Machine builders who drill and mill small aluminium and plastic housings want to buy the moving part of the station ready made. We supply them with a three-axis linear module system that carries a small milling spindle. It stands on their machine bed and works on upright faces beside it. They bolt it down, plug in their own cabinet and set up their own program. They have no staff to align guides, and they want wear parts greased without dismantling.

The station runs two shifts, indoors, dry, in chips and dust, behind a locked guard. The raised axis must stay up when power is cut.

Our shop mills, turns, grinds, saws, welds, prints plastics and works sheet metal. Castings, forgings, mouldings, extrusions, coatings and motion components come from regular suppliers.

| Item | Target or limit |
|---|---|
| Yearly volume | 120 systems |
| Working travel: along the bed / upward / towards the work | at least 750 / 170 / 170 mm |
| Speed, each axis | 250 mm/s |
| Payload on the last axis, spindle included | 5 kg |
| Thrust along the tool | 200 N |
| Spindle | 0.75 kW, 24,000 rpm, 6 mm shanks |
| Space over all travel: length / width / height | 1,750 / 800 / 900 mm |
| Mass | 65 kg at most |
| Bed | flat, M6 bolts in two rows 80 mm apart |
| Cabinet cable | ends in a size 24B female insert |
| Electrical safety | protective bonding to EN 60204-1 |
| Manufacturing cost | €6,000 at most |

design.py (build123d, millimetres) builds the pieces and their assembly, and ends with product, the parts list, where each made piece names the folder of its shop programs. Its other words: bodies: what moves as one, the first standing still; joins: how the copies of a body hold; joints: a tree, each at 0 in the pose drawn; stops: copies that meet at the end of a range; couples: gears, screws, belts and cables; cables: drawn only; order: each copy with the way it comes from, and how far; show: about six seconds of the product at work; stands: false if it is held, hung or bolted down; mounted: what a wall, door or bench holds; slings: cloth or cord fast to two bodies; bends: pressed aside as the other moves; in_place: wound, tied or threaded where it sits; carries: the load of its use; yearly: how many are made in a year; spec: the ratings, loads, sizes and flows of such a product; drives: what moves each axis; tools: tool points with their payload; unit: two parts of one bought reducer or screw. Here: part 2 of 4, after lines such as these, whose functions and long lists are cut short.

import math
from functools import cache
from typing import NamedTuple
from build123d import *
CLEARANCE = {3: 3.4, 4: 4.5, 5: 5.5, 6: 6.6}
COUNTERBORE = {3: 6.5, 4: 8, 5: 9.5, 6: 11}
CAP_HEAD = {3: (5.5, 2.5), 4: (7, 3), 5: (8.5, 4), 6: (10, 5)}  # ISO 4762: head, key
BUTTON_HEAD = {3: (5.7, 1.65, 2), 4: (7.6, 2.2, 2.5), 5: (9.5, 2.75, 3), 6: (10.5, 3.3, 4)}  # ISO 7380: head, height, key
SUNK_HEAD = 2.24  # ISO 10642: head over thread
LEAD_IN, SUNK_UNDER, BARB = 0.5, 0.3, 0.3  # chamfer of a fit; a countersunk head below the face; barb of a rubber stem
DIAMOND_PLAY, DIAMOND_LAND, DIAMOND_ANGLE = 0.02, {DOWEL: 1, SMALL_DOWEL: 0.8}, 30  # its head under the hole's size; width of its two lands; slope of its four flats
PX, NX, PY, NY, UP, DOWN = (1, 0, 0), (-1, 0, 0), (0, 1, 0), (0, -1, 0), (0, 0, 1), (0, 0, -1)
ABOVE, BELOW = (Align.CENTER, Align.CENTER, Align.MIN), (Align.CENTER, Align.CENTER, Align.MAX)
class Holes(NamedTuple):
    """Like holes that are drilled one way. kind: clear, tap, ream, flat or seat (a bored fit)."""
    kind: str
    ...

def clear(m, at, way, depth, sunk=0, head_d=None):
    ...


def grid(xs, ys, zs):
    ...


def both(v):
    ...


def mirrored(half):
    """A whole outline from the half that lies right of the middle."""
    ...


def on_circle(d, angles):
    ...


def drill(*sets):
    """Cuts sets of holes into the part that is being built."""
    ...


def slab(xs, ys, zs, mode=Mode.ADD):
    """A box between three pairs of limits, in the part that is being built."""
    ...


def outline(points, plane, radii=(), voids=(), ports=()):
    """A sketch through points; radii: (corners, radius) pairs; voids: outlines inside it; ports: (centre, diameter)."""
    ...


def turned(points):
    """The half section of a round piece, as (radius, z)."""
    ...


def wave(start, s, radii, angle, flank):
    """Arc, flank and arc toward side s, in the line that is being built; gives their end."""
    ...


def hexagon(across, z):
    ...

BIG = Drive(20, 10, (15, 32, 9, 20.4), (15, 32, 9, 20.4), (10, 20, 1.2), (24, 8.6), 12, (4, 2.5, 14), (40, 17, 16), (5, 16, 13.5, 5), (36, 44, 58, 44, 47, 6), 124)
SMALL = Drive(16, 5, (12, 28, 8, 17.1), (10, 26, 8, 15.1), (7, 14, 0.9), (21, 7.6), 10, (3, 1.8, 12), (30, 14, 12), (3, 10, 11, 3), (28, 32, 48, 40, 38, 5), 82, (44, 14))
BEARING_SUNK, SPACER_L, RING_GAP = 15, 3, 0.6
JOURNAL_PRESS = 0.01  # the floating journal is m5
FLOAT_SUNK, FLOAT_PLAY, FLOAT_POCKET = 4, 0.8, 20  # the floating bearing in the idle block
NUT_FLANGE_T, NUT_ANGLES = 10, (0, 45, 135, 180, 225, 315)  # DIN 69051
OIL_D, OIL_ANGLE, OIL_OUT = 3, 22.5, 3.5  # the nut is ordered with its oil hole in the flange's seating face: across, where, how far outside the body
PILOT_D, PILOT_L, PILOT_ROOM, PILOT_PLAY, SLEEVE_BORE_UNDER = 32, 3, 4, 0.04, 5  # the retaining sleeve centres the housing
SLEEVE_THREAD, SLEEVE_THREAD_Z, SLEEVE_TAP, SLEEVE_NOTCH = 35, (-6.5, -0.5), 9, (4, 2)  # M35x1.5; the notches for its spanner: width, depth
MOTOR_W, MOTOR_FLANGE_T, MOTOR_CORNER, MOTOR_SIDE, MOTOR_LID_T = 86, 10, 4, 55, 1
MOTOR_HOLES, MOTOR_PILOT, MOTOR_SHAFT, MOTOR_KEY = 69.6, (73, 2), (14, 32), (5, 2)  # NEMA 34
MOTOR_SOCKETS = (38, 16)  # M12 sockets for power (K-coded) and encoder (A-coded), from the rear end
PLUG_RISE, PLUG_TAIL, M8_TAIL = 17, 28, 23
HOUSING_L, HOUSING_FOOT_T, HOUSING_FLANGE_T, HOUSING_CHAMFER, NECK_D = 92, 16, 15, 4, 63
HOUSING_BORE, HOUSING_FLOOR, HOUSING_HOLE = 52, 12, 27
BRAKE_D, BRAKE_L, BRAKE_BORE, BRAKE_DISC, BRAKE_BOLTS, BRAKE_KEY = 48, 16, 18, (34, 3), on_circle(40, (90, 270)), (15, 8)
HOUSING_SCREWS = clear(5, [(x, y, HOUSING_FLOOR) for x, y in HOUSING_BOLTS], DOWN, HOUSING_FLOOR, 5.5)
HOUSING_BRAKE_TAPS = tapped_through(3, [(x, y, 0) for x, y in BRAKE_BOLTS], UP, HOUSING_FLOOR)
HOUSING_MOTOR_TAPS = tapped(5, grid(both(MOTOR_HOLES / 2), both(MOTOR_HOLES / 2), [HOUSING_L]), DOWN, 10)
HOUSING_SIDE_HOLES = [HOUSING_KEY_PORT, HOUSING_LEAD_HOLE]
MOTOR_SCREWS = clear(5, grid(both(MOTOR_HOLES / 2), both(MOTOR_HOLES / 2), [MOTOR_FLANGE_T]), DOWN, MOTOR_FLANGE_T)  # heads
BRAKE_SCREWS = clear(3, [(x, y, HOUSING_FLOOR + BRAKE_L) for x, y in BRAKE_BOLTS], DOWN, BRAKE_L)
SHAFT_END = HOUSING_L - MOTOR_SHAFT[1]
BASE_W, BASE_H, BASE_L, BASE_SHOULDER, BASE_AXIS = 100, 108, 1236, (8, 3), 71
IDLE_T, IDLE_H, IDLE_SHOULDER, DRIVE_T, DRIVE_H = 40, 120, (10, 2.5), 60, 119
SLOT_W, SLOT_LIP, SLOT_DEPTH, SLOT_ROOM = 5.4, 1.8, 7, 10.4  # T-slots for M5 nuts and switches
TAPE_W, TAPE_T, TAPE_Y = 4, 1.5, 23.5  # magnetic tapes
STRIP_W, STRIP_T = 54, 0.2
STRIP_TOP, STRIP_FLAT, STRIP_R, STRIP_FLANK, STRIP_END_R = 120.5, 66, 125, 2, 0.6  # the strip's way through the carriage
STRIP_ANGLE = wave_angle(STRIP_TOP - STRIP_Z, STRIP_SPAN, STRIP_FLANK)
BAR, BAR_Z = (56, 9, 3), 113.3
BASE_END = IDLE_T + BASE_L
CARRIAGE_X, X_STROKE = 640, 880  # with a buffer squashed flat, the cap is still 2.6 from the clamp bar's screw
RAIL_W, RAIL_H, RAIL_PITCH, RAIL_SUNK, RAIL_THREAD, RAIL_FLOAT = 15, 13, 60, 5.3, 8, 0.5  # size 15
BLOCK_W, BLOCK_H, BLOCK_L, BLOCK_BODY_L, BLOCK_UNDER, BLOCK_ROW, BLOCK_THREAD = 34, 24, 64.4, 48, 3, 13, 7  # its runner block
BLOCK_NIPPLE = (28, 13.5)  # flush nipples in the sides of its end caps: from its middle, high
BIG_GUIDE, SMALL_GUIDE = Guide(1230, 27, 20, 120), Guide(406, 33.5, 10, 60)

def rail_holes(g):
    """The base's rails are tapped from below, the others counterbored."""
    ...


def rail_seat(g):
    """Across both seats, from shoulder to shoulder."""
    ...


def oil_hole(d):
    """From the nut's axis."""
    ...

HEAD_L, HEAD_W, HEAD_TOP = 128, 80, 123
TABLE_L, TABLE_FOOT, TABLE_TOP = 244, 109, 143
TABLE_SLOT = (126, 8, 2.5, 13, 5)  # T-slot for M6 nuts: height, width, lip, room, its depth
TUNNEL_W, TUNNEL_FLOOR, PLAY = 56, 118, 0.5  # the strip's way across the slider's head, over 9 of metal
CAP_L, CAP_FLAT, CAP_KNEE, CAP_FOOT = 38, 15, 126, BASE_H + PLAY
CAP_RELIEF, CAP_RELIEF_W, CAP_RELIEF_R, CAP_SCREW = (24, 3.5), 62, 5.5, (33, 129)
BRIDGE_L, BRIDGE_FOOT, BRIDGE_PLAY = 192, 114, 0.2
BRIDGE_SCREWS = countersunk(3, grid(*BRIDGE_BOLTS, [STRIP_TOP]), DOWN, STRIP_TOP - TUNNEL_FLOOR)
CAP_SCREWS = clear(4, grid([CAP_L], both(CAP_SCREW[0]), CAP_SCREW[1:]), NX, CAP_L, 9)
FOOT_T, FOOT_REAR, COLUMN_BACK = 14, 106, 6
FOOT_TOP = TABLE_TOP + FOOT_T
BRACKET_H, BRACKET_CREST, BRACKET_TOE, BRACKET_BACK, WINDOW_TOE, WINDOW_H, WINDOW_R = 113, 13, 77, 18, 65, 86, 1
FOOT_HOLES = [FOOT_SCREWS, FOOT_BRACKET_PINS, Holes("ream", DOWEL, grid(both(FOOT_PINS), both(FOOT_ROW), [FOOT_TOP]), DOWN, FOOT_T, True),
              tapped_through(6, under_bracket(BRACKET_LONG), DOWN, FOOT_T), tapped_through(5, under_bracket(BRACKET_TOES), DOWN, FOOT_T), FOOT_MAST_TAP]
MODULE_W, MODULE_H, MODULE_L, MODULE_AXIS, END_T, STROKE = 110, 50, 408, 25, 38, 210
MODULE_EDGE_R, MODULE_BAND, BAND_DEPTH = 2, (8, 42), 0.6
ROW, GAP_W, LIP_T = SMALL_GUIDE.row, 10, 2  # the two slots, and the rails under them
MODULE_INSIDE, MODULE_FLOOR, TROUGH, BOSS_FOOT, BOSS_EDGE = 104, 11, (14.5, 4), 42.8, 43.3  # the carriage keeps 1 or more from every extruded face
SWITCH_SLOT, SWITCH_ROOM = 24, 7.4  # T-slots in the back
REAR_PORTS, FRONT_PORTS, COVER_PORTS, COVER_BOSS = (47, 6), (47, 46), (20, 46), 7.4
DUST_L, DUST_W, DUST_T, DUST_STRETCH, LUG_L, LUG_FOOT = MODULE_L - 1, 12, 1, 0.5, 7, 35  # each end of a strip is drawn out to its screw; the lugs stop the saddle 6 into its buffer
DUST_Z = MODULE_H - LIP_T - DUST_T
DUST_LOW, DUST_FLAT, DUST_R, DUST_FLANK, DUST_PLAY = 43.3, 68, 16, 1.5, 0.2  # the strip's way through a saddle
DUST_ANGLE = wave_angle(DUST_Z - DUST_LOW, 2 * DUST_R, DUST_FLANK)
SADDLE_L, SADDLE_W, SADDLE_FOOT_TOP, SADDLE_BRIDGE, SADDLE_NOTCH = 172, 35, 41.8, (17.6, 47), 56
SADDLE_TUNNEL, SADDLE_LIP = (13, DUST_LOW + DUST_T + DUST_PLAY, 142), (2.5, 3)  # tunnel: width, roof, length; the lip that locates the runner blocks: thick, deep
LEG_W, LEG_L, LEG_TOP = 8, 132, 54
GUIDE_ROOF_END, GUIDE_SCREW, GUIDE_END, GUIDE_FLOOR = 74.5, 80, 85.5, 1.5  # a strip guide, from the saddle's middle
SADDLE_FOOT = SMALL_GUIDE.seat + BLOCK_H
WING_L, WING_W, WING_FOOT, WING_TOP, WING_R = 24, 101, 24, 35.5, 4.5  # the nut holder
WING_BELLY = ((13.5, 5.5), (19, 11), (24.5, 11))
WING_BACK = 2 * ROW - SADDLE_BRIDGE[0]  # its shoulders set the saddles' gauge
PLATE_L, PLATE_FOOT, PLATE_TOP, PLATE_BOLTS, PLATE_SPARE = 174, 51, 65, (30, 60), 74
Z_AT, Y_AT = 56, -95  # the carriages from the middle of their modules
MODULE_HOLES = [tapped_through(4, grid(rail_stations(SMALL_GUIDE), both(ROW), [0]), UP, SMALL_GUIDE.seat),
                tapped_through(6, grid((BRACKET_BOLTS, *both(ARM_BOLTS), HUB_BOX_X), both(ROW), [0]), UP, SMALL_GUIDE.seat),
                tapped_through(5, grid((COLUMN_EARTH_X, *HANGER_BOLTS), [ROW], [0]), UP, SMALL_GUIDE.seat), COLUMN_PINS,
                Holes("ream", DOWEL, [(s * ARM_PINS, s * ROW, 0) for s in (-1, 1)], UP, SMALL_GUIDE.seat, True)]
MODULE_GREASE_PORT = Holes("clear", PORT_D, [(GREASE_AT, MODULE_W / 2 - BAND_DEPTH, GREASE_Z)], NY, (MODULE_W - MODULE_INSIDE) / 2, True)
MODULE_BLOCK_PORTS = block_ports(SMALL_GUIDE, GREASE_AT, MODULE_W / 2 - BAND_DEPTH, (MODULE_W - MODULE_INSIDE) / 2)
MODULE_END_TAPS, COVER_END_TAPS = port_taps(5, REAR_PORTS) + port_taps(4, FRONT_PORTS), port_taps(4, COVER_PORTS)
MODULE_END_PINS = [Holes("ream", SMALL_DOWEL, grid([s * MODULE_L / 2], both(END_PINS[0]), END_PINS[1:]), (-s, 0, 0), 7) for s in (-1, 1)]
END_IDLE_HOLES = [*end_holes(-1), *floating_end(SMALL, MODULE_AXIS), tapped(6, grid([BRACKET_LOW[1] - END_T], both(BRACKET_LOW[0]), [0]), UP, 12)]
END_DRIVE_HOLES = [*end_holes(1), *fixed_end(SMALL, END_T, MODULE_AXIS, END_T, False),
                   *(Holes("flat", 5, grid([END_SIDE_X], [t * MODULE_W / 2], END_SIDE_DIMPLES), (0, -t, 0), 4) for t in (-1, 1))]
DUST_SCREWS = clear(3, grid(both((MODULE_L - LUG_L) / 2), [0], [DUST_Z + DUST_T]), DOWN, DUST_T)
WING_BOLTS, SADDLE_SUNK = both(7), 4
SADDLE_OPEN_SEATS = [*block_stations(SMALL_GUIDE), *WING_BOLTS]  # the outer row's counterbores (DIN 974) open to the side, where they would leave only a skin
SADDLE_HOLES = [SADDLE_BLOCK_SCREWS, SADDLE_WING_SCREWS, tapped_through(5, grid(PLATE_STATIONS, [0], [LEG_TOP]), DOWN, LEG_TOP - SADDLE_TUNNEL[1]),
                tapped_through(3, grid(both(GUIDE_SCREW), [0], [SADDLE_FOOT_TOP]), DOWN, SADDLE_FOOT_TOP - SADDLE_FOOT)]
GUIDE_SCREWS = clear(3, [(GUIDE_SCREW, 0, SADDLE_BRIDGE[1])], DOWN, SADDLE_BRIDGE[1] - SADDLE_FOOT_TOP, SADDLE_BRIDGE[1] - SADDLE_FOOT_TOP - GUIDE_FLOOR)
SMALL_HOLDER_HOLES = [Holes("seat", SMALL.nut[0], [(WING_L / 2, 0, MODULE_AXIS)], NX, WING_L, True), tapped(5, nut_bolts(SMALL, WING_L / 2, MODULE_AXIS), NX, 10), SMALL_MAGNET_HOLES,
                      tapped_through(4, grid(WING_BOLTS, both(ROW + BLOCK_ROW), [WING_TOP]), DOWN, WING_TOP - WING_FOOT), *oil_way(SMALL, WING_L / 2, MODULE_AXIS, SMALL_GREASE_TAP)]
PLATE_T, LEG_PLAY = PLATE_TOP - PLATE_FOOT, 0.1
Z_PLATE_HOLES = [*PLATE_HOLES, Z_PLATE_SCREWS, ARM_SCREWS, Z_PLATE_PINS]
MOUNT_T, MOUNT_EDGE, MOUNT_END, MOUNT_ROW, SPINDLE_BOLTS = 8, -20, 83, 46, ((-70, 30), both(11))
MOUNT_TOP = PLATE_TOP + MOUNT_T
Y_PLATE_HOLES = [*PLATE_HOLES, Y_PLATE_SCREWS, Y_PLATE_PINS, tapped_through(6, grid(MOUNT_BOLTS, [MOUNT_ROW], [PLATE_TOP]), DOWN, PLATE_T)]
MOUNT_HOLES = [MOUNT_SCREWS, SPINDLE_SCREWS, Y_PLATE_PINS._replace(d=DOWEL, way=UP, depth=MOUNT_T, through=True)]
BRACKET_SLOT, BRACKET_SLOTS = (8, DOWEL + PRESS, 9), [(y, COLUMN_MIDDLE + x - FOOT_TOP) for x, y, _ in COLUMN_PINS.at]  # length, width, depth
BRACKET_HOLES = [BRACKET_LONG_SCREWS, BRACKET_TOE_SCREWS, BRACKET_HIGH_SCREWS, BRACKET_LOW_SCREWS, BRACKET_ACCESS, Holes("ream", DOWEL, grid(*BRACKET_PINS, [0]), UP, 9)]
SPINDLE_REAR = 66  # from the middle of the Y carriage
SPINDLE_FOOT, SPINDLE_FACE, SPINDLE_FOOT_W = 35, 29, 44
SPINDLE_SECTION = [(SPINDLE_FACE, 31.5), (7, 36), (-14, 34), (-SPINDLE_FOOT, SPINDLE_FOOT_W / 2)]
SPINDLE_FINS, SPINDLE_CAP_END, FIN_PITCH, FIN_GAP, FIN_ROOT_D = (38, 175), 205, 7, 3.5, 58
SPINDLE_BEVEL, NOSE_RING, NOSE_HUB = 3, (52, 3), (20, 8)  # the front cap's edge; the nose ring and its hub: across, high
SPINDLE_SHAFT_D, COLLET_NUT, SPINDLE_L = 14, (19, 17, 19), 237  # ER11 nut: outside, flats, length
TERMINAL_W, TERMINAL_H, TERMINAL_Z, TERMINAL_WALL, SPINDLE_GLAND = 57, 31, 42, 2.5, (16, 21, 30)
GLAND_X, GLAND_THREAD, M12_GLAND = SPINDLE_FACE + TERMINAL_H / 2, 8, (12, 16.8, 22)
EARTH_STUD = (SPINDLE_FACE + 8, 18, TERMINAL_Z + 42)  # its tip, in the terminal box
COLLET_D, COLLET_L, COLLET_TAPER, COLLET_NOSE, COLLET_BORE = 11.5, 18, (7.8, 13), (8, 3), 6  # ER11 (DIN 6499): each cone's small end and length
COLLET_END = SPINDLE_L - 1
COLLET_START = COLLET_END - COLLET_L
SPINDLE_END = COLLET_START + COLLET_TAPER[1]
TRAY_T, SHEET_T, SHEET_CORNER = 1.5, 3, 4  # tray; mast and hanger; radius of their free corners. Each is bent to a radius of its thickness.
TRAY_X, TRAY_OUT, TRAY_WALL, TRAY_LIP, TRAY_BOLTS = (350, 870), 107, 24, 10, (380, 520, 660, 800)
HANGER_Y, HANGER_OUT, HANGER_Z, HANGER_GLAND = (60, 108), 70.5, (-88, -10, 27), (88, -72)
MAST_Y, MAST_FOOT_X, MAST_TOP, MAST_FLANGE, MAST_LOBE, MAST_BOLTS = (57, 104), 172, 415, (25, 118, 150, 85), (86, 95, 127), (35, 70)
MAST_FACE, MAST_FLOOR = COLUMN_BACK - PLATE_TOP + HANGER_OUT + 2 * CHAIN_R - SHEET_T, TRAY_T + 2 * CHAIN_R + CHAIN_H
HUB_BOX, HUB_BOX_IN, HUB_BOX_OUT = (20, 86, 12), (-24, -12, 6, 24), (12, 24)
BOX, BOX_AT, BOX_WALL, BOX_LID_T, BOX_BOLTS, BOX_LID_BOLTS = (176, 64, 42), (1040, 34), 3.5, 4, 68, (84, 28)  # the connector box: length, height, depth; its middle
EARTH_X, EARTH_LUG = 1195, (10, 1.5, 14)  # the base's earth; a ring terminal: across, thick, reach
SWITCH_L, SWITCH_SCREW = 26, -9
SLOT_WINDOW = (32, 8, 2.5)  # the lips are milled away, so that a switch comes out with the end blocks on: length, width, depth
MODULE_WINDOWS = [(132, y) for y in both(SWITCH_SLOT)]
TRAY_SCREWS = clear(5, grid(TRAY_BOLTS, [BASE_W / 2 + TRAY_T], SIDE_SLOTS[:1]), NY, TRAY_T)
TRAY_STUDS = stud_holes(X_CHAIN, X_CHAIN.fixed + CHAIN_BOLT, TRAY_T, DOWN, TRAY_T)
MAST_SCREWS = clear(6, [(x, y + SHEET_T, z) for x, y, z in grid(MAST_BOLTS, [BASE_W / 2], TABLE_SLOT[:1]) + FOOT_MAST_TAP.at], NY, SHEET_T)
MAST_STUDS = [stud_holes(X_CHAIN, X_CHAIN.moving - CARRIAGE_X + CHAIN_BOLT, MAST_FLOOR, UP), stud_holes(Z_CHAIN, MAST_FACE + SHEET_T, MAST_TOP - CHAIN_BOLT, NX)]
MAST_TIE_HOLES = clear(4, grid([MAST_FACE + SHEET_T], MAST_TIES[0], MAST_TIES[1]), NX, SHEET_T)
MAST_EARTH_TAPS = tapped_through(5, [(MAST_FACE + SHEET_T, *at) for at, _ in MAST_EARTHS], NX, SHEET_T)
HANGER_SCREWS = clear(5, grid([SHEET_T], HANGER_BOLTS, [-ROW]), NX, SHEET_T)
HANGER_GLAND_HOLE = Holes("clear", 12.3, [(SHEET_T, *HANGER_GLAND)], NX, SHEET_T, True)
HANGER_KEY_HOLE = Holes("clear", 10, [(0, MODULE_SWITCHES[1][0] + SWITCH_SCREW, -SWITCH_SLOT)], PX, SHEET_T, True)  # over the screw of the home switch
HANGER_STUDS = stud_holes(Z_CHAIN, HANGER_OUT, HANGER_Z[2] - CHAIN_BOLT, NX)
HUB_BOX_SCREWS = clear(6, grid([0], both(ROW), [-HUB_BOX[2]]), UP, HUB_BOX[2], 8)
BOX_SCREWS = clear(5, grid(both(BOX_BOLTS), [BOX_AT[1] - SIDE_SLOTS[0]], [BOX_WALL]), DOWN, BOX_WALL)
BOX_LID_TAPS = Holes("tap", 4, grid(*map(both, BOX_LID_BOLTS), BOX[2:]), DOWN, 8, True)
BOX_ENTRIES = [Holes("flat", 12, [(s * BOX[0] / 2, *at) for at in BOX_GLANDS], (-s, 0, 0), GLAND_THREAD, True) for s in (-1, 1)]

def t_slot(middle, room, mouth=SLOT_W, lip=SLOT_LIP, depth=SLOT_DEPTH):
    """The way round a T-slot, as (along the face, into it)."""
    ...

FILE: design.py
def make_carriage_cap():
    with BuildPart() as p:
        extrude(outline([(0, CAP_FOOT), (CAP_L, CAP_FOOT), (CAP_L, CAP_KNEE), (CAP_FLAT, TABLE_TOP), (0, TABLE_TOP)], Plane.XZ), BASE_W / 2, both=True)
        with BuildSketch(Plane.XY.offset(CAP_FOOT)):
            RectangleRounded(2 * CAP_RELIEF[0], CAP_RELIEF_W, CAP_RELIEF_R)  # the strip rises here; the land before it presses it down
        extrude(amount=CAP_RELIEF[1], mode=Mode.SUBTRACT)
        drill(CAP_SCREWS)
    return p.part


def make_strip_bridge():
    end = BRIDGE_L / 2
    drop = STRIP_R - math.sqrt(STRIP_R**2 - (end - STRIP_FLAT) ** 2)
    with BuildPart() as p:
        with BuildSketch(Plane.XZ):
            with BuildLine():
                Line((0, STRIP_TOP), (STRIP_FLAT, STRIP_TOP))
                RadiusArc((STRIP_FLAT, STRIP_TOP), (end, STRIP_TOP - drop), STRIP_R)
                Polyline((end, STRIP_TOP - drop), (end, BRIDGE_FOOT), (HEAD_L / 2 + BRIDGE_PLAY, BRIDGE_FOOT), (HEAD_L / 2 + BRIDGE_PLAY, TUNNEL_FLOOR), (0, TUNNEL_FLOOR))
                mirror(about=Plane.YZ)
            make_face()
        extrude(amount=STRIP_W / 2, both=True)
        drill(BRIDGE_SCREWS)
    return p.part


def make_cover_strip():
    """As it lies in the module, x from the carriage's middle: lifted over the bridge, with both ends turned up.

    With the caps off, a new one is threaded through the carriage, drawn snug, and its second end turned up to suit.
    """
    r, end_r, z = STRIP_R + STRIP_T / 2, STRIP_END_R + STRIP_T / 2, STRIP_TOP + STRIP_T / 2
    with BuildPart() as p:
        with BuildSketch(Plane.XZ):
            with BuildLine():
                Line((-STRIP_FLAT, z), (STRIP_FLAT, z))
                for s, end in ((-1, IDLE_T - CARRIAGE_X), (1, BASE_END - CARRIAGE_X)):
                    valley = wave((s * STRIP_FLAT, z), s, (r, r), -STRIP_ANGLE, STRIP_FLANK)
                    run = Line(valley, (end - s * (end_r + STRIP_T / 2), valley.Y))
                    corner = JernArc(run @ 1, (s, 0), end_r, s * 90)
                    Line(corner @ 1, ((corner @ 1).X, BAR_Z + BAR[1] / 2))
            trace(line_width=STRIP_T)
        extrude(amount=STRIP_W / 2, both=True)
        drill(*(clear(4, [(x - CARRIAGE_X, 0, BAR_Z)], way, STRIP_T) for x, way in ((IDLE_T, PX), (BASE_END, NX))))
    return p.part


def make_clamp_bar():
    with BuildPart() as p:
        with BuildSketch():
            Rectangle(*BAR[:2])
            Circle(CLEARANCE[4] / 2, mode=Mode.SUBTRACT)
        extrude(amount=BAR[2])
    return p.part


# ================================================================== foot
def make_foot_plate():
    with BuildPart() as p:
        slab((-TABLE_L / 2, FOOT_REAR), both(BASE_W / 2), (TABLE_TOP, FOOT_TOP))
        drill(*FOOT_HOLES)
    return p.part


BRACKET_OUTLINE = [(0, 0), (BRACKET_BACK, 0), (BRACKET_BACK, WINDOW_H), (WINDOW_TOE, 0), (BRACKET_TOE, 0), (BRACKET_CREST, BRACKET_H), (0, BRACKET_H)]


def make_column_bracket():
    with BuildPart() as p:
        extrude(outline(BRACKET_OUTLINE, Plane.XZ, [([(BRACKET_BACK, WINDOW_H)], WINDOW_R)]), BASE_W / 2, both=True)
        with BuildSketch(Plane.YZ):
            with Locations(*BRACKET_SLOTS):
                SlotOverall(*BRACKET_SLOT[:2], rotation=90)
        extrude(amount=BRACKET_SLOT[2], mode=Mode.SUBTRACT)
        drill(*BRACKET_HOLES)
    return p.part


# ================================================================== flat module
def module_section():
    """The extrusion across y and z: outline, rounded corners, screw ports."""
    w, inside, lip = MODULE_W / 2, MODULE_INSIDE / 2, ROW + GAP_W / 2
    low, high = MODULE_BAND
    half = [*t_slot(SWITCH_SLOT, SWITCH_ROOM), (w, 0), (w, low), (w - BAND_DEPTH, low + BAND_DEPTH), (w - BAND_DEPTH, high - BAND_DEPTH), (w, high), (w, MODULE_H),
            (lip, MODULE_H), (lip, MODULE_H - LIP_T), (BOSS_EDGE, MODULE_H - LIP_T), (BOSS_EDGE, BOSS_FOOT), (inside, BOSS_FOOT), (inside, MODULE_FLOOR),
            (TROUGH[0] + MODULE_FLOOR - TROUGH[1], MODULE_FLOOR), TROUGH]
    ports = [((s * y, z), d) for (y, z), d in ((REAR_PORTS, 4.2), (FRONT_PORTS, 3.3)) for s in (-1, 1)]
    return mirrored(half), [(y, z) for y in both(w) for z in (0, MODULE_H)], ports


def make_module_profile():
    rim, corners, ports = module_section()
    with BuildPart() as p:
        extrude(outline(rim, Plane.YZ, [(corners, MODULE_EDGE_R)], ports=ports), MODULE_L / 2, both=True)
        slab(both(MODULE_L / 2), rail_seat(SMALL_GUIDE), (SMALL_GUIDE.seat, MODULE_FLOOR), Mode.SUBTRACT)  # seats of two size 15 rails
        with BuildSketch():
            with Locations(*MODULE_WINDOWS):
                SlotOverall(*SLOT_WINDOW[:2])
        extrude(amount=SLOT_WINDOW[2], mode=Mode.SUBTRACT)
        drill(*MODULE_HOLES, *MODULE_END_TAPS, *MODULE_END_PINS, MODULE_GREASE_PORT, *MODULE_BLOCK_PORTS)
    return p.part


def cover_section():
    edge, under = ROW - GAP_W / 2, MODULE_H - LIP_T
    a, b = (COVER_PORTS[0] + s * COVER_BOSS / 2 for s in (-1, 1))
    half = [(a, under), (a, BOSS_FOOT + 1.5), (a + 1.5, BOSS_FOOT), (b, BOSS_FOOT), (b, under), (edge, under), (edge, MODULE_H)]
    return mirrored(half), [((y, COVER_PORTS[1]), 3.3) for y in both(COVER_PORTS[0])]


def make_module_cover():
    rim, ports = cover_section()
    with BuildPart() as p:
        extrude(outline(rim, Plane.YZ, ports=ports), MODULE_L / 2, both=True)
        drill(*COVER_END_TAPS)
    return p.part


def end_block(s, holes):
    with BuildPart() as p:
        slab((0, s * END_T), both(MODULE_W / 2), (0, MODULE_H))
        for y in both(ROW):
            slab((0, -s * LUG_L), (y - DUST_W / 2, y + DUST_W / 2), (LUG_FOOT, DUST_Z))  # holds a dust strip
        drill(*holes)
    return p.part


def make_module_idle_block():
    return end_block(-1, END_IDLE_HOLES)


def make_module_drive_block():
    return end_block(1, END_DRIVE_HOLES)


def make_saddle():
    along, w, bridge, inner = both(SADDLE_L / 2), SADDLE_W / 2, SADDLE_BRIDGE[0] / 2, BLOCK_W / 2 + SADDLE_LIP[0]
    tunnel_w, roof, tunnel_l = SADDLE_TUNNEL
    under = SADDLE_FOOT - SADDLE_LIP[1]
    with BuildPart() as p:
        slab(along, (-inner, w), (SADDLE_FOOT, SADDLE_FOOT_TOP))
        slab(along, (-inner, -BLOCK_W / 2), (under, SADDLE_FOOT))  # the runner blocks lie against this lip
        slab(both(LEG_L / 2), both(bridge), (SADDLE_FOOT_TOP, SADDLE_BRIDGE[1]))
        slab(both(LEG_L / 2), both(LEG_W / 2), (SADDLE_BRIDGE[1], LEG_TOP))
        with BuildSketch(Plane.XY.offset(SADDLE_FOOT)):
            RectangleRounded(tunnel_l, tunnel_w, WING_R)  # tunnel for the dust strip
        extrude(amount=roof - SADDLE_FOOT, mode=Mode.SUBTRACT)
        slab(both(WING_L / 2 + 0.025), both(w), (SADDLE_FOOT, WING_TOP), Mode.SUBTRACT)  # takes the holder's thrust
        with BuildSketch(Plane.XY.offset(under)):
            with Locations((0, -SADDLE_W)):
                RectangleRounded(SADDLE_NOTCH, 2 * (SADDLE_W - bridge), WING_R)  # room for the nut's flange; its wall meets the holder's shoulder
        extrude(amount=SADDLE_FOOT_TOP - under, mode=Mode.SUBTRACT)
        drill(*SADDLE_HOLES)
        for x in SADDLE_OPEN_SEATS:
            slab((x - COUNTERBORE[4] / 2, x + COUNTERBORE[4] / 2), (BLOCK_ROW, w), (SADDLE_FOOT_TOP - SADDLE_SUNK, SADDLE_FOOT_TOP), Mode.SUBTRACT)
    return p.part


def make_strip_guide():
    """At each end of a saddle: its roof dips the dust strip into the tunnel, and its ramp lays it back against the lips."""
    start, floor, top, gap, way = LEG_L / 2, SADDLE_FOOT_TOP, SADDLE_BRIDGE[1], DUST_T / 2 + DUST_PLAY, SADDLE_TUNNEL[0] / 2
    low, high = DUST_LOW - DUST_PLAY, SADDLE_TUNNEL[1]
    with BuildPart() as p:
        with BuildSketch(Plane.XZ):
            with BuildLine():
                crest = wave((DUST_FLAT, low), 1, (DUST_R + gap, DUST_R - gap), DUST_ANGLE, DUST_FLANK)
                Polyline(crest, (GUIDE_END, crest.Y), (GUIDE_END, floor), (start, floor), (start, low), (DUST_FLAT, low))
            make_face()
        extrude(amount=way, both=True)
        with BuildSketch(Plane.XZ):
            with BuildLine():
                roof = JernArc((DUST_FLAT, high), (1, 0), DUST_R - gap, math.degrees(math.asin((GUIDE_ROOF_END - DUST_FLAT) / (DUST_R - gap))))
                Polyline(roof @ 1, (GUIDE_ROOF_END, top), (start, top), (start, high), (DUST_FLAT, high))
            make_face()
        extrude(amount=way, both=True)
        for s in (-1, 1):
            slab((start, GUIDE_END), (s * way, s * SADDLE_BRIDGE[0] / 2), (floor, top))
        drill(GUIDE_SCREWS)
    return p.part


SMALL_HOLDER_OUTLINE = mirrored([*WING_BELLY, (WING_BELLY[2][0], WING_FOOT), (WING_W / 2, WING_FOOT), (WING_W / 2, WING_TOP), (WING_BACK / 2, WING_TOP), (WING_BACK / 2, SADDLE_FOOT_TOP)])
SMALL_HOLDER_CORNERS = [(s * y, z) for y, z in (WING_BELLY[1], (WING_BELLY[2][0], WING_FOOT)) for s in (-1, 1)]


def make_module_nut_holder():
    with BuildPart() as p:
        extrude(outline(SMALL_HOLDER_OUTLINE, Plane.YZ, [(SMALL_HOLDER_CORNERS, WING_R)]), WING_L / 2, both=True)
        drill(*SMALL_HOLDER_HOLES)
    return p.part


def dust_strip(carriage):
    """As it lies in its module, x from the carriage's middle: taut against both lips of the slot, and dipped through the saddle."""
    z = DUST_LOW + DUST_T / 2
    with BuildPart() as p:
        with BuildSketch(Plane.XZ):
            with BuildLine():
                Line((-DUST_FLAT, z), (DUST_FLAT, z))
                for s in (-1, 1):
                    crest = wave((s * DUST_FLAT, z), s, (DUST_R, DUST_R), DUST_ANGLE, DUST_FLANK)
                    Line(crest, (s * DUST_L / 2 - carriage, crest.Y))
            trace(line_width=DUST_T)
        extrude(amount=DUST_W / 2, both=True)
        drill(DUST_SCREWS._replace(at=[(x - math.copysign(DUST_STRETCH, x) - carriage, y, z) for x, y, z in DUST_SCREWS.at]))
    return p.part


def make_dust_strip():
    return dust_strip(Z_AT)


def make_arm_dust_strip():
    """The same band as the column's; only its wave stands elsewhere."""
    return dust_strip(Y_AT)


def carriage_plate(holes):
    with BuildPart() as p:
        slab(both(PLATE_L / 2), both(MODULE_W / 2), (PLATE_FOOT, PLATE_TOP))
        for y in both(ROW):
            slab(both(PLATE_L / 2), (y - (LEG_W + LEG_PLAY) / 2, y + (LEG_W + LEG_PLAY) / 2), (PLATE_FOOT, LEG_TOP), Mode.SUBTRACT)  # groove for a saddle's leg
        drill(*holes)
    return p.part


def make_z_plate():
    return carriage_plate(Z_PLATE_HOLES)


def make_y_plate():
    return carriage_plate(Y_PLATE_HOLES)


def make_spindle_mount():
    """Left bare, so that the spindle's foot earths it."""
    with BuildPart() as p:
        slab((-PLATE_L / 2, MOUNT_END), (MOUNT_EDGE, MODULE_W / 2), (PLATE_TOP, MOUNT_TOP))
        drill(*MOUNT_HOLES)
    return p.part


# ================================================================== drive ends
FLANGE_OUTLINE = mirrored([(MOTOR_W / 2 - a, s * (MOTOR_W / 2 - b)) for a, b, s in ((HOUSING_CHAMFER, 0, -1), (0, HOUSING_CHAMFER, -1), (0, HOUSING_CHAMFER, 1), (HOUSING_CHAMFER, 0, 1))])
RECESS = (MOTOR_PILOT[0], MOTOR_PILOT[1] + 1)  # takes the pilot of a NEMA 34 motor


def make_coupling_housing():
    neck_end = HOUSING_L - HOUSING_FLANGE_T
    with BuildPart() as p:
        extrude(outline(FLANGE_OUTLINE, Plane.XY), HOUSING_FOOT_T, dir=UP)
        extrude(outline(FLANGE_OUTLINE, Plane.XY.offset(neck_end)), HOUSING_FLANGE_T, dir=UP)
        Cylinder(NECK_D / 2, HOUSING_L, align=ABOVE)
        revolve(turned([(0, 0), (PILOT_D / 2 + LEAD_IN, 0), (PILOT_D / 2, LEAD_IN), (PILOT_D / 2, PILOT_ROOM), (HOUSING_HOLE / 2, PILOT_ROOM), (HOUSING_HOLE / 2, HOUSING_FLOOR),
                        (HOUSING_BORE / 2, HOUSING_FLOOR), (HOUSING_BORE / 2, HOUSING_L - RECESS[1] - 1), (HOUSING_BORE / 2 + 1, HOUSING_L - RECESS[1]), (RECESS[0] / 2, HOUSING_L - RECESS[1]),
                        (RECESS[0] / 2, HOUSING_L - LEAD_IN), (RECESS[0] / 2 + LEAD_IN, HOUSING_L), (0, HOUSING_L)]), Axis.Z, mode=Mode.SUBTRACT)
        drill(HOUSING_SCREWS, HOUSING_BRAKE_TAPS, HOUSING_MOTOR_TAPS, *HOUSING_SIDE_HOLES)
    return p.part


def sleeve_section(d):
    """Screwed into the drive block until its nose, guided in the seat, clamps the outer rings, whatever their width. Its pilot centres the housing."""
    nose, crest, pilot, bore = (d.bearing[1] - PILOT_PLAY) / 2, SLEEVE_THREAD / 2, (PILOT_D - PILOT_PLAY) / 2, (d.bearing[1] - SLEEVE_BORE_UNDER) / 2
    start, end = SLEEVE_THREAD_Z
    return [(bore, -BEARING_SUNK), (nose - LEAD_IN, -BEARING_SUNK), (nose, LEAD_IN - BEARING_SUNK), (nose, start), (crest - LEAD_IN, start), (crest, start + LEAD_IN), (crest, end),
            (pilot, end), (pilot, PILOT_L - LEAD_IN), (pilot - LEAD_IN, PILOT_L), (bore, PILOT_L)]


def retaining_sleeve(d):
    with BuildPart() as p:
        revolve(turned(sleeve_section(d)), Axis.Z)
        slab(both(PILOT_D), both(SLEEVE_NOTCH[0] / 2), (PILOT_L - SLEEVE_NOTCH[1], PILOT_L), Mode.SUBTRACT)
    return p.part


def spacer_size(d):
    return d.bearing[0] + 0.1, int(d.bearing[3])


def spacer(d):
    bore, outside = spacer_size(d)
    with BuildPart() as p:
        with BuildSketch():
            Circle(outside / 2)
            Circle(bore / 2, mode=Mode.SUBTRACT)
        extrude(amount=SPACER_L)
    return p.part


def make_base_retaining_sleeve():
    return retaining_sleeve(BIG)


def make_module_retaining_sleeve():
    return retaining_sleeve(SMALL)


def make_base_spacer():
    return spacer(BIG)


def make_module_spacer():
    return spacer(SMALL)


# ================================================================== cable ways
def bent(points, plane, thickness=SHEET_T):
    """The section of a sheet whose middle runs through points."""
    with BuildSketch(plane) as s:
        with BuildLine():
            FilletPolyline(*points, radius=1.5 * thickness)
        trace(line_width=thickness)
    return s.sketch


def edges_at(p, middles):
    return [e for e in p.edges() if any(math.dist(tuple(e.center()), m) < 0.01 for m in middles)]


def make_cable_tray():
    t = TRAY_T / 2
    wall, lip = (BASE_W / 2 + t, TRAY_WALL), (TRAY_OUT - t, TRAY_LIP)
    with BuildPart() as p:
        extrude(bent([wall, (wall[0], t), (lip[0], t), lip], Plane.YZ.offset(TRAY_X[0]), TRAY_T), TRAY_X[1] - TRAY_X[0], dir=PX)
        fillet(edges_at(p, [(x, *edge) for x in TRAY_X for edge in (wall, lip)]), SHEET_CORNER)
        drill(TRAY_SCREWS, TRAY_STUDS)
    return p.part

def make_cable_mast():
    """x from the middle of the X carriage."""
    t, side = SHEET_T / 2, BASE_W / 2
    (wide, foot, knee, narrow), (heel, relief, bend) = MAST_FLANGE, MAST_LOBE
    with BuildPart() as p:
        extrude(bent([(MAST_FOOT_X, MAST_FLOOR + t), (MAST_FACE + t, MAST_FLOOR + t), (MAST_FACE + t, MAST_TOP)], Plane.XZ.offset(-MAST_Y[0])), MAST_Y[1] - MAST_Y[0], dir=PY)
        extrude(bent([(wide, side + t), (MAST_FACE + t, side + t), (MAST_FACE + t, MAST_Y[0])], Plane.XY.offset(bend)), MAST_TOP - bend, dir=UP)
        extrude(outline([(wide, foot), (heel, foot), (relief, bend), (wide, bend)], Plane.XZ.offset(-side)), SHEET_T, dir=PY)
        extrude(outline([(wide, knee), (narrow, MAST_TOP), (wide, MAST_TOP)], Plane.XZ.offset(-side)), SHEET_T, dir=PY, mode=Mode.SUBTRACT)
        corners = [*grid([MAST_FOOT_X], MAST_Y, [MAST_FLOOR + t]), (wide, side + t, foot), (narrow, side + t, MAST_TOP), (MAST_FACE + t, MAST_Y[1], MAST_TOP)]
        fillet(edges_at(p, corners), SHEET_CORNER)
        drill(MAST_SCREWS, *MAST_STUDS, MAST_TIE_HOLES, MAST_EARTH_TAPS)
    return p.part


def make_cable_hanger():
    """x from the arm's back, z from its middle."""
    t, (low, web, top) = SHEET_T / 2, HANGER_Z
    with BuildPart() as p:
        extrude(bent([(t, low), (t, web - t), (HANGER_OUT - t, web - t), (HANGER_OUT - t, top)], Plane.XZ.offset(-HANGER_Y[0])), HANGER_Y[1] - HANGER_Y[0], dir=PY)
        fillet(edges_at(p, grid([t], HANGER_Y, [low]) + grid([HANGER_OUT - t], HANGER_Y, [top])), SHEET_CORNER)
        drill(HANGER_SCREWS, HANGER_GLAND_HOLE, HANGER_KEY_HOLE, HANGER_STUDS)
    return p.part


# ================================================================== bought parts
def shank(m, length, top=0.0):
    tip = min(0.12 * m, 0.6)
    return [(0, -length), (m / 2 - tip, -length), (m / 2, tip - length), (m / 2, top)]


@cache
def cap_screw(m, length):
    head, key = CAP_HEAD[m]
    with BuildPart() as p:
        revolve(turned([*shank(m, length), (head / 2, 0), (head / 2, 0.9 * m), (0.45 * head, m), (0, m)]), Axis.Z)
        extrude(hexagon(key, m), -0.55 * m, mode=Mode.SUBTRACT)
    return p.part


@cache
def button_screw(m, length):
    head, height, key = BUTTON_HEAD[m]
    with BuildPart() as p:
        with BuildSketch(Plane.XZ):
            with BuildLine():
                Polyline((0.21 * head, height), (0, height), *shank(m, length), (head / 2, 0), (head / 2, 0.15 * height))
                ThreePointArc((head / 2, 0.15 * height), (0.385 * head, 0.66 * height), (0.21 * head, height))
            make_face()
        revolve(axis=Axis.Z)
        extrude(hexagon(key, height), -0.6 * height, mode=Mode.SUBTRACT)
    return p.part


@cache
def countersunk_screw(m, length):
    with BuildPart() as p:
        revolve(turned([*shank(m, length, (1 - SUNK_HEAD) * m / 2), (SUNK_HEAD * m / 2, 0), (0, 0)]), Axis.Z)
        extrude(hexagon(BUTTON_HEAD[m][2], 0), -0.44 * m, mode=Mode.SUBTRACT)
    return p.part


@cache
def set_screw(m, length):
    with BuildPart() as p:
        revolve(turned([*shank(m, length), (0, 0)]), Axis.Z)
        extrude(hexagon(m / 2, 0), -0.65 * m, mode=Mode.SUBTRACT)
    return p.part


@cache
def pin(d, length, edge):
    """A dowel or magnet, standing on z = 0."""
    with BuildPart() as p:
        Cylinder(d / 2, length, align=ABOVE)
        chamfer(p.edges().filter_by(GeomType.CIRCLE), edge)
    return p.part


@cache
def diamond_pin(d, length, edge):
    """Standing on z = 0. Its lower half is pressed in; its head is relieved to two lands that look along y."""
    r, land, half, slope = (d - DIAMOND_PLAY) / 2, DIAMOND_LAND[d] / 2, length / 2, math.tan(math.radians(DIAMOND_ANGLE))
    apex = math.sqrt(r**2 - land**2) + land / slope
    with BuildPart() as p:
        revolve(turned([(0, 0), (d / 2 - edge, 0), (d / 2, edge), (d / 2, half), (r, half), (r, length - edge), (r - edge, length), (0, length)]), Axis.Z)
        with BuildSketch(Plane.XY.offset(half)):
            Circle(d)
            Polygon((apex * slope, 0), (0, apex), (-apex * slope, 0), (0, -apex), align=None, mode=Mode.SUBTRACT)
        extrude(amount=half, mode=Mode.SUBTRACT)
    return p.part


@cache
def barbed(d, stem, head_d, head_l, bore=0):
    """A buffer, plug or grommet. Its stem, below z = 0, has two barbs that are squeezed in a hole of d."""
    r, edge = d / 2, min(head_l / 2, 1)
    barbs = [p for z in (-0.65 * stem, -0.3 * stem) for p in ((r + BARB, z), (r, z))]
    head = [*[(r, 0), (head_d / 2, 0)] * (head_d > d), (head_d / 2, head_l - edge), (head_d / 2 - edge, head_l)]
    with BuildPart() as p:
        revolve(turned([(bore / 2, -stem), (r - LEAD_IN, -stem), *barbs, *head, (bore / 2, head_l)]), Axis.Z)
    return p.part


@cache
def ring(bore, outside, width, edge=0.0):
    with BuildPart() as p:
        Cylinder(outside / 2, width, align=ABOVE)
        if edge:
            chamfer(p.edges().filter_by(GeomType.CIRCLE), edge)
        Cylinder(bore / 2, width, align=ABOVE, mode=Mode.SUBTRACT)
    return p.part


def inner_ring(size):
    return ring(size[0], size[3], size[2])


def outer_ring(size):
    return ring(size[3] + RING_GAP, size[1], size[2], 0.3)


@cache
def e_clip(groove, outside, thickness):
    with BuildPart() as p:
        with BuildSketch():
            Circle(outside / 2)
            Circle(groove / 2, mode=Mode.SUBTRACT)
            Polygon((0, -0.42 * groove), (outside / 2, -0.3 * outside), (outside / 2, 0.3 * outside), (0, 0.42 * groove), align=None, mode=Mode.SUBTRACT)
        extrude(amount=thickness)
    return p.part


@cache
def lock_nut(d):
    with BuildPart() as p:
        add(ring(d.bearing[0], *d.lock_nut, 0.4))
        with PolarLocations(d.lock_nut[0] / 2, 4):
            Box(3.5, 3.5, d.lock_nut[1], align=ABOVE, mode=Mode.SUBTRACT)
    return p.part


@cache
def parallel_key(width, length):
    """Its underside on x = 0, its back toward -x, its length along z about the origin."""
    with BuildPart() as p:
        with BuildSketch(Plane.YZ):
            SlotOverall(length, width, rotation=90)
        extrude(amount=-width)
    return p.part


def hub_start(d):
    return SHAFT_END - d.hub[2] - d.hub[1]


def key_place(d, z):
    return Pos(d.key[1] - d.end_d / 2, 0, z)


def float_start(d):
    """Where the floating bearing's far face lies."""
    return -(DRIVE_T + BASE_L if d is BIG else END_T + MODULE_L) - FLOAT_SUNK - d.floating[2]


@cache
def ball_screw(d):
    far, end, shoulder = float_start(d), hub_start(d) + d.hub[1], -BEARING_SUNK - 2 * d.bearing[2]
    small, groove, step, r, journal, tip = (d.floating[0] + JOURNAL_PRESS) / 2, d.clip[0] / 2, min(d.floating[3] - 1, d.screw_d) / 2, d.screw_d / 2, d.bearing[0] / 2, d.end_d / 2
    clip, near = far - d.clip[2] - 0.05, far + d.floating[2]
    with BuildPart() as p:
        revolve(turned([(0, far - 4), (small - LEAD_IN, far - 4), (small, far - 4 + LEAD_IN), (small, clip), (groove, clip), (groove, far), (small, far), (small, near), (step, near), (step, near + 1), (r, near + 2),
                        (r, shoulder), (journal, shoulder), (journal, -LEAD_IN), (journal - LEAD_IN, 0), (tip, 0), (tip, end - LEAD_IN), (tip - LEAD_IN, end), (0, end)]), Axis.Z)
        add(key_place(d, end - d.hub[1] / 2) * parallel_key(d.key[0], d.key[2]), mode=Mode.SUBTRACT)
        if d is SMALL:
            add(key_place(d, BRAKE_KEY[0] + BRAKE_KEY[1] / 2) * parallel_key(d.key[0], BRAKE_KEY[1]), mode=Mode.SUBTRACT)
    return p.part


def nut_screws(d):
    return clear(d.nut[5], [(x, y, NUT_FLANGE_T) for x, y in on_circle(d.nut[4], NUT_ANGLES)], DOWN, NUT_FLANGE_T)


@cache
def ball_nut(d):
    body, (length, flange, flats) = d.nut[0] - PILOT_PLAY, d.nut[1:4]
    with BuildPart() as p:
        with BuildSketch():
            Circle(flange / 2)
            Rectangle(flange + 2, flats, mode=Mode.INTERSECT)
        extrude(amount=NUT_FLANGE_T)
        revolve(turned([(0, 0), (0, -length), (body / 2 - 1, -length), (body / 2, 1 - length), (body / 2, 0)]), Axis.Z)
        Cylinder(d.screw_d / 2 + 0.05, 3 * length, mode=Mode.SUBTRACT)
        x, y = oil_hole(d)
        inward = tuple(Vector(-x, -y).normalized())
        drill(nut_screws(d), Holes("flat", OIL_D, [(x, y, 0)], UP, (NUT_FLANGE_T + OIL_D) / 2), Holes("flat", OIL_D - 1, [(x, y, NUT_FLANGE_T / 2)], inward, body / 2))
    return p.part


def rail_section(play=0.0):
    w, h, waist = RAIL_W / 2 + play, RAIL_H, 0.72 * RAIL_W / 2 + play
    return mirrored([(w, 0), (w, 0.3 * h + play), (waist, 0.44 * h + play / 2), (waist, 0.56 * h - play / 2), (w, 0.7 * h - play), (w, 0.9 * h + play / 2), (w - 0.1 * h, h + play)])


@cache
def rail(g):
    with BuildPart() as p:
        extrude(outline(rail_section(), Plane.YZ), g.length / 2, both=True)
        chamfer([edge for edge in p.edges() if abs(edge.center().X) > g.length / 2 - 0.01], 0.3)  # lead-in for the runner blocks
        drill(rail_holes(g))
    return p.part


BLOCK_TAPS = Holes("tap", 4, grid(both(BLOCK_ROW), both(BLOCK_ROW), [BLOCK_H]), DOWN, BLOCK_THREAD, True)


@cache
def runner_block():
    with BuildPart() as p:
        slab(both(BLOCK_BODY_L / 2), both(BLOCK_W / 2), (BLOCK_UNDER, BLOCK_H))
        slab(both(BLOCK_L / 2), both(BLOCK_W / 2 - 0.5), (BLOCK_UNDER, BLOCK_H - 0.7))  # end caps with their wipers
        extrude(outline(rail_section(0.05), Plane.YZ), BLOCK_L / 2, both=True, mode=Mode.SUBTRACT)
        drill(BLOCK_TAPS, *(Holes("flat", 3, grid(both(BLOCK_NIPPLE[0]), [s * (BLOCK_W / 2 - 0.5)], BLOCK_NIPPLE[1:]), (0, -s, 0), 2) for s in (-1, 1)))
    return p.part


def hub_clamp(d):
    """The clamp screw's seat, and its thread beyond the slit."""
    m, _, x, seat = d.hub_screw
    z = d.hub[1] / 2
    return clear(m, [(x, -d.hub[0] / 2, z)], PY, d.hub[0] / 2, d.hub[0] / 2 - seat, CAP_HEAD[m][0] + 0.5), Holes("tap", m, [(x, 0, z)], PY, d.hub[0] / 2, True)


@cache
def coupling_hub(d, bore, key_w, key_out, slip=(0, 0)):
    """Its clamp stands on z = 0; a slip clutch, if any, lies between clamp and jaws."""
    outside, clamp, gap = d.hub
    length = clamp + slip[1]
    with BuildPart() as p:
        Cylinder(outside / 2, length, align=ABOVE)
        if slip[1]:
            with Locations((0, 0, clamp)):
                Cylinder(slip[0] / 2, slip[1], align=ABOVE)
        with BuildSketch(Plane.XY.offset(length)):
            with Locations(*((s * 5 * outside / 8, s * 5 * outside / 8) for s in (-1, 1))):
                Rectangle(outside, outside)
            Circle(outside / 2, mode=Mode.INTERSECT)
            Circle(outside / 4, mode=Mode.SUBTRACT)
        extrude(amount=gap - 1)
        Cylinder(bore / 2, length, align=ABOVE, mode=Mode.SUBTRACT)
        slab((0, -bore / 2 - key_out - 0.2), both(key_w / 2), (0, length), Mode.SUBTRACT)  # DIN 6885 keyway
        slab((0, outside / 2), both(0.6), (0, clamp), Mode.SUBTRACT)
        drill(*hub_clamp(d))
    return p.part


def screw_hub(d):
    return coupling_hub(d, d.end_d, d.key[0], d.key[0] - d.key[1])


def motor_hub(d):
    return coupling_hub(d, MOTOR_SHAFT[0], *MOTOR_KEY, d.slip)


@cache
def spider(d):
    outside, _, gap = d.hub
    with BuildPart() as p:
        with BuildSketch():
            Rectangle(outside, outside / 4)
            Rectangle(outside / 4, outside)
            Circle(outside / 4 - 0.2)
            Circle(outside / 2 - 0.2, mode=Mode.INTERSECT)
            Circle(outside / 7, mode=Mode.SUBTRACT)
        extrude(amount=gap)
    return p.part


def motor_section(z):
    """The body between the four flutes that the flange screws stand in."""
    flute = MOTOR_HOLES / 2 - MOTOR_SIDE / 2
    with BuildSketch(Plane.XY.offset(z)) as s:
        Rectangle(MOTOR_W, MOTOR_W)
        with GridLocations(MOTOR_SIDE + MOTOR_W / 2, MOTOR_SIDE + MOTOR_W / 2, 2, 2):
            RectangleRounded(MOTOR_W / 2, MOTOR_W / 2, flute, mode=Mode.SUBTRACT)
        fillet([v for v in s.vertices() if max(abs(v.X), abs(v.Y)) > MOTOR_W / 2 - 0.01], 1.5)
    return s.sketch


def motor_sockets(d):
    return [Plane(origin=(0, -MOTOR_W / 2, d.motor_l - z), x_dir=PX, z_dir=NY).location for z in MOTOR_SOCKETS]


@cache
def motor(d):
    with BuildPart() as p:
        with BuildSketch():
            RectangleRounded(MOTOR_W, MOTOR_W, MOTOR_CORNER)
        extrude(amount=MOTOR_FLANGE_T)
        extrude(motor_section(MOTOR_FLANGE_T), d.motor_l - MOTOR_FLANGE_T - MOTOR_LID_T)
        Cylinder((MOTOR_PILOT[0] - PILOT_PLAY) / 2, MOTOR_PILOT[1], align=BELOW)
        with Locations(*motor_sockets(d)):
            Cylinder(6, 10, align=ABOVE)
        with Locations((0, 0, -MOTOR_PILOT[1])):
            Cylinder(MOTOR_SHAFT[0] / 2 + 0.03, d.motor_l - 10, align=ABOVE, mode=Mode.SUBTRACT)
        drill(MOTOR_SCREWS)
    return p.part


@cache
def motor_lid():
    with BuildPart() as p:
        extrude(motor_section(0), MOTOR_LID_T)
    return p.part


@cache
def motor_shaft(d):
    r, length = MOTOR_SHAFT[0] / 2, MOTOR_SHAFT[1]
    with BuildPart() as p:
        revolve(turned([(0, -length), (r - LEAD_IN, -length), (r, LEAD_IN - length), (r, d.motor_l - 13), (0, d.motor_l - 13)]), Axis.Z)
        add(Pos(MOTOR_KEY[0] - MOTOR_KEY[1] - r, 0, 14 - length) * parallel_key(MOTOR_KEY[0], 25))
    return p.part


@cache
def motor_plug():
    with BuildPart() as p:
        revolve(turned([(6, 2), (7.5, 2), (7.5, 11), (7, 11), (7, 22), (5, 24), (0, 24), (0, 10), (6, 10)]), Axis.Z)
        with Locations(Plane(origin=(0, 0, PLUG_RISE), z_dir=PX)):
            Cone(5.8, 4.5, PLUG_TAIL, align=ABOVE)
    return p.part


@cache
def m8_plug():
    with BuildPart() as p:
        revolve(turned([(4, 1), (5, 1), (5, 9), (4.5, 9), (4.5, 17), (3.5, M8_TAIL), (0, M8_TAIL), (0, 7), (4, 7)]), Axis.Z)
    return p.part


def socket_cap():
    with BuildPart() as p:
        revolve(turned([(4, 1), (5, 1), (5, 9), (0, 9), (0, 7), (4, 7)]), Axis.Z)
    return p.part


def brake_body():
    with BuildPart() as p:
        with Locations((0, 0, HOUSING_FLOOR)):
            add(ring(BRAKE_BORE, BRAKE_D, BRAKE_L, 0.5))
        with Locations((0, 0, HOUSING_FLOOR + 2)):
            Cylinder(BRAKE_DISC[0] / 2 + 0.3, BRAKE_DISC[1] + 0.2, align=ABOVE, mode=Mode.SUBTRACT)
        drill(BRAKE_SCREWS)
    return p.part


def brake_hub():
    with BuildPart() as p:
        with Locations((0, 0, HOUSING_FLOOR + 1)):
            add(ring(SMALL.end_d, BRAKE_BORE - 0.2, BRAKE_L - 4))
        with Locations((0, 0, HOUSING_FLOOR + 2.1)):
            add(ring(SMALL.end_d, *BRAKE_DISC))
        slab((0, SMALL.key[1] - SMALL.key[0] - SMALL.end_d / 2 - 0.2), both(SMALL.key[0] / 2), (0, HOUSING_L), Mode.SUBTRACT)
    return p.part


SPINDLE_TAPS = Holes("tap", 6, [(-SPINDLE_FOOT, y, SPINDLE_REAR - x) for x in SPINDLE_BOLTS[0] for y in SPINDLE_BOLTS[1]], PX, 11, True)
WINDING_LEAD = Holes("flat", 10, [(SPINDLE_FACE, 0, TERMINAL_Z + 36)], NX, 16)  # from the terminal box to the stator


def spindle_body():
    (rear, front), cap = SPINDLE_FINS, SPINDLE_FOOT - 0.5
    with BuildPart() as p:
        extrude(outline([*SPINDLE_SECTION, *((x, -y) for x, y in reversed(SPINDLE_SECTION))], Plane.XY, [([(x, s * y) for x, y in SPINDLE_SECTION[1:3] for s in (-1, 1)], 30)]), front, dir=UP)
        with BuildSketch(Plane.XY.offset(rear)):
            with GridLocations(FIN_PITCH, 0, 7, 1):
                Rectangle(FIN_GAP, 3 * SPINDLE_FOOT)
            Circle(FIN_ROOT_D / 2, mode=Mode.SUBTRACT)
            Rectangle(2 * SPINDLE_FOOT, SPINDLE_FOOT_W + 4, mode=Mode.SUBTRACT)
        extrude(amount=front - rear, mode=Mode.SUBTRACT)
        revolve(turned([(0, front), (cap, front), (cap, SPINDLE_CAP_END - SPINDLE_BEVEL), (cap - SPINDLE_BEVEL, SPINDLE_CAP_END), (0, SPINDLE_CAP_END)]), Axis.Z)
        slab((-SPINDLE_FOOT, 0), both(SPINDLE_FOOT_W / 2), (front, SPINDLE_CAP_END))
        slab((SPINDLE_FACE, SPINDLE_FOOT), both(SPINDLE_FOOT), (front, SPINDLE_CAP_END), Mode.SUBTRACT)
        with Locations(Plane(origin=(4.5 - SPINDLE_FOOT, 20, front - 9), z_dir=PY)):
            Cylinder(3.5, 8, align=ABOVE)  # head of a screw
        with Locations((0, 0, SPINDLE_CAP_END)):
            Cylinder(SPINDLE_SHAFT_D / 2 + 0.03, 150, align=BELOW, mode=Mode.SUBTRACT)
        with Locations(Plane(origin=EARTH_STUD, z_dir=NX)):
            Cylinder(2, EARTH_STUD[0] - SPINDLE_FACE, align=ABOVE)
        drill(SPINDLE_TAPS, WINDING_LEAD)
    return p.part


def spindle_nose_ring():
    """A shallow cone that blends into a hub round the shaft."""
    (outside, rim), (hub, high), bore = NOSE_RING, NOSE_HUB, SPINDLE_SHAFT_D / 2 + 0.25
    root = (hub / 2, rim + 2)
    with BuildPart() as p:
        revolve(outline([(bore, 0), (outside / 2, 0), (outside / 2, rim), root, (hub / 2, high), (bore, high)], Plane.XZ, [([root], 3)]), Axis.Z)
    return p.part


def spindle_terminal_box():
    with BuildPart() as p:
        slab((SPINDLE_FACE, SPINDLE_FACE + TERMINAL_H), both(TERMINAL_W / 2), (TERMINAL_Z, TERMINAL_Z + TERMINAL_W))
        fillet(p.edges().filter_by(Axis.X), 2)
        slab((SPINDLE_FACE, SPINDLE_FACE + TERMINAL_H - TERMINAL_WALL), both(TERMINAL_W / 2 - TERMINAL_WALL), (TERMINAL_Z + GLAND_THREAD, TERMINAL_Z + TERMINAL_W - TERMINAL_WALL), Mode.SUBTRACT)
        drill(Holes("flat", SPINDLE_GLAND[0], [(GLAND_X, 0, TERMINAL_Z)], UP, GLAND_THREAD, True))
    return p.part


COLLET_REAR_CONE = [(COLLET_TAPER[0] / 2, COLLET_START), (COLLET_D / 2, SPINDLE_END)]
COLLET_FRONT_CONE = [(COLLET_D / 2, COLLET_END - COLLET_NOSE[1]), (COLLET_NOSE[0] / 2, COLLET_END)]


def spindle_shaft():
    r, rear, floor = SPINDLE_SHAFT_D / 2, SPINDLE_CAP_END - 149, COLLET_START - 10
    with BuildPart() as p:
        revolve(turned([(0, floor), (COLLET_TAPER[0] / 2, floor), *COLLET_REAR_CONE, (r, SPINDLE_END), (r, rear), (0, rear)]), Axis.Z)
    return p.part


def collet():
    with BuildPart() as p:
        revolve(turned([(COLLET_BORE / 2, COLLET_START), *COLLET_REAR_CONE, *COLLET_FRONT_CONE, (COLLET_BORE / 2, COLLET_END)]), Axis.Z)
        with BuildSketch(Plane.XY.offset(COLLET_END)):
            with PolarLocations(COLLET_D / 2, 4):
                Rectangle(COLLET_D / 2 + 1, 0.4)
        extrude(amount=3 - COLLET_L, mode=Mode.SUBTRACT)
    return p.part


def collet_nut():
    nut, flats, length = COLLET_NUT
    r, rear = SPINDLE_SHAFT_D / 2, SPINDLE_L - length
    with BuildPart() as p:
        revolve(turned([(r, rear), (r, SPINDLE_END + 1), (COLLET_D / 2, SPINDLE_END + 1), *COLLET_FRONT_CONE, (COLLET_NOSE[0] / 2, SPINDLE_L), (nut / 2 - 2, SPINDLE_L), (nut / 2, SPINDLE_L - 2), (nut / 2, rear)]), Axis.Z)
        with BuildSketch(Plane.XY.offset(SPINDLE_L - length)):
            Circle(nut)
            RegularPolygon(flats / 2, 6, major_radius=False, mode=Mode.SUBTRACT)
        extrude(amount=length / 2, mode=Mode.SUBTRACT)
    return p.part


@cache
def gland(thread, dome, height):
    with BuildPart() as p:
        revolve(turned([(3.25, -GLAND_THREAD), (thread / 2, -GLAND_THREAD), (thread / 2, height / 4), (dome / 2, height / 4), (dome / 2, 0.77 * height), (thread / 2, height), (3.25, height)]), Axis.Z)
        extrude(hexagon(thread + 3, 0), 3.5)
        Cylinder(3.25, height, mode=Mode.SUBTRACT)
    return p.part


@cache
def hex_nut(m, across, height):
    with BuildPart() as p:
        extrude(hexagon(across, 0), height)
        Cylinder(m / 2, height, align=ABOVE, mode=Mode.SUBTRACT)
    return p.part


@cache
def stud(m, length):
    with BuildPart() as p:
        revolve(turned([(r, -z) for r, z in (*shank(m, length), (0, 0))]), Axis.Z)
    return p.part


@cache
def slot_nut(m, width, height, nose=0):
    """Its face on z = 0, under the lips of a T-slot that runs along x; its nose stands between them."""
    with BuildPart() as p:
        Box(width + 2, width, height, align=BELOW)
        if nose:
            Box(width + 2, TABLE_SLOT[1] - 0.3, nose, align=ABOVE)
        Cylinder(m / 2, 2 * height, mode=Mode.SUBTRACT)
    return p.part


@cache
def switch():
    """In a T-slot that runs along x, whose mouth is on z = 0; its lead leaves at +x."""
    with BuildPart() as p:
        slab(both(SWITCH_L / 2), both(SLOT_W / 2 - 0.1), (-SLOT_LIP, -0.1))
        slab(both(SWITCH_L / 2), both(SWITCH_ROOM / 2 - 0.2), (0.7 - SLOT_DEPTH, -SLOT_LIP))
        drill(Holes("flat", 3, [(SWITCH_SCREW, 0, 0)], DOWN, SLOT_DEPTH))
    return p.part


HUB_BOX_SOCKETS = [Plane(origin=(s * HUB_BOX[0] / 2, y, -HUB_BOX[2] / 2), z_dir=(s, 0, 0)).location for s, row in ((-1, HUB_BOX_IN), (1, HUB_BOX_OUT)) for y in row]


@cache
def distributor():
    with BuildPart() as p:
        Box(*HUB_BOX, align=BELOW)
        fillet(p.edges().filter_by(Axis.Z), 3)
        with Locations(*HUB_BOX_SOCKETS):
            Cylinder(4, 7, align=ABOVE)
        drill(HUB_BOX_SCREWS)
    return p.part


@cache
def grease_nipple():
    with BuildPart() as p:
        revolve(turned([(0.7, -6), (2.2, -6), (2.5, -5.7), (2.5, 0), (1.9, 0), (0.7, -1.5)]), Axis.Z)
    return p.part


def magnetic_tape():
    with BuildPart() as p:
        Box(BASE_L - 2 * PLAY, TAPE_W - 0.2, TAPE_T, align=ABOVE)
    return p.part


def earth_lug():
    across, thick, reach = EARTH_LUG
    with BuildPart() as p:
        add(ring(5.3, across, thick))
        slab(both(2), (1 - across / 2, -reach), (0, thick))
        slab(both(2), (6 - reach, -reach), (0, 2 * thick))  # crimp barrel
    return p.part


def connector_box():
    length, height, depth = BOX
    with BuildPart() as p:
        with BuildSketch():
            RectangleRounded(length, height, 2)
        extrude(amount=depth)
        slab(both(length / 2 - GLAND_THREAD), both(height / 2 - BOX_WALL), (BOX_WALL, depth), Mode.SUBTRACT)
        drill(BOX_SCREWS, BOX_LID_TAPS, *BOX_ENTRIES)
    return p.part
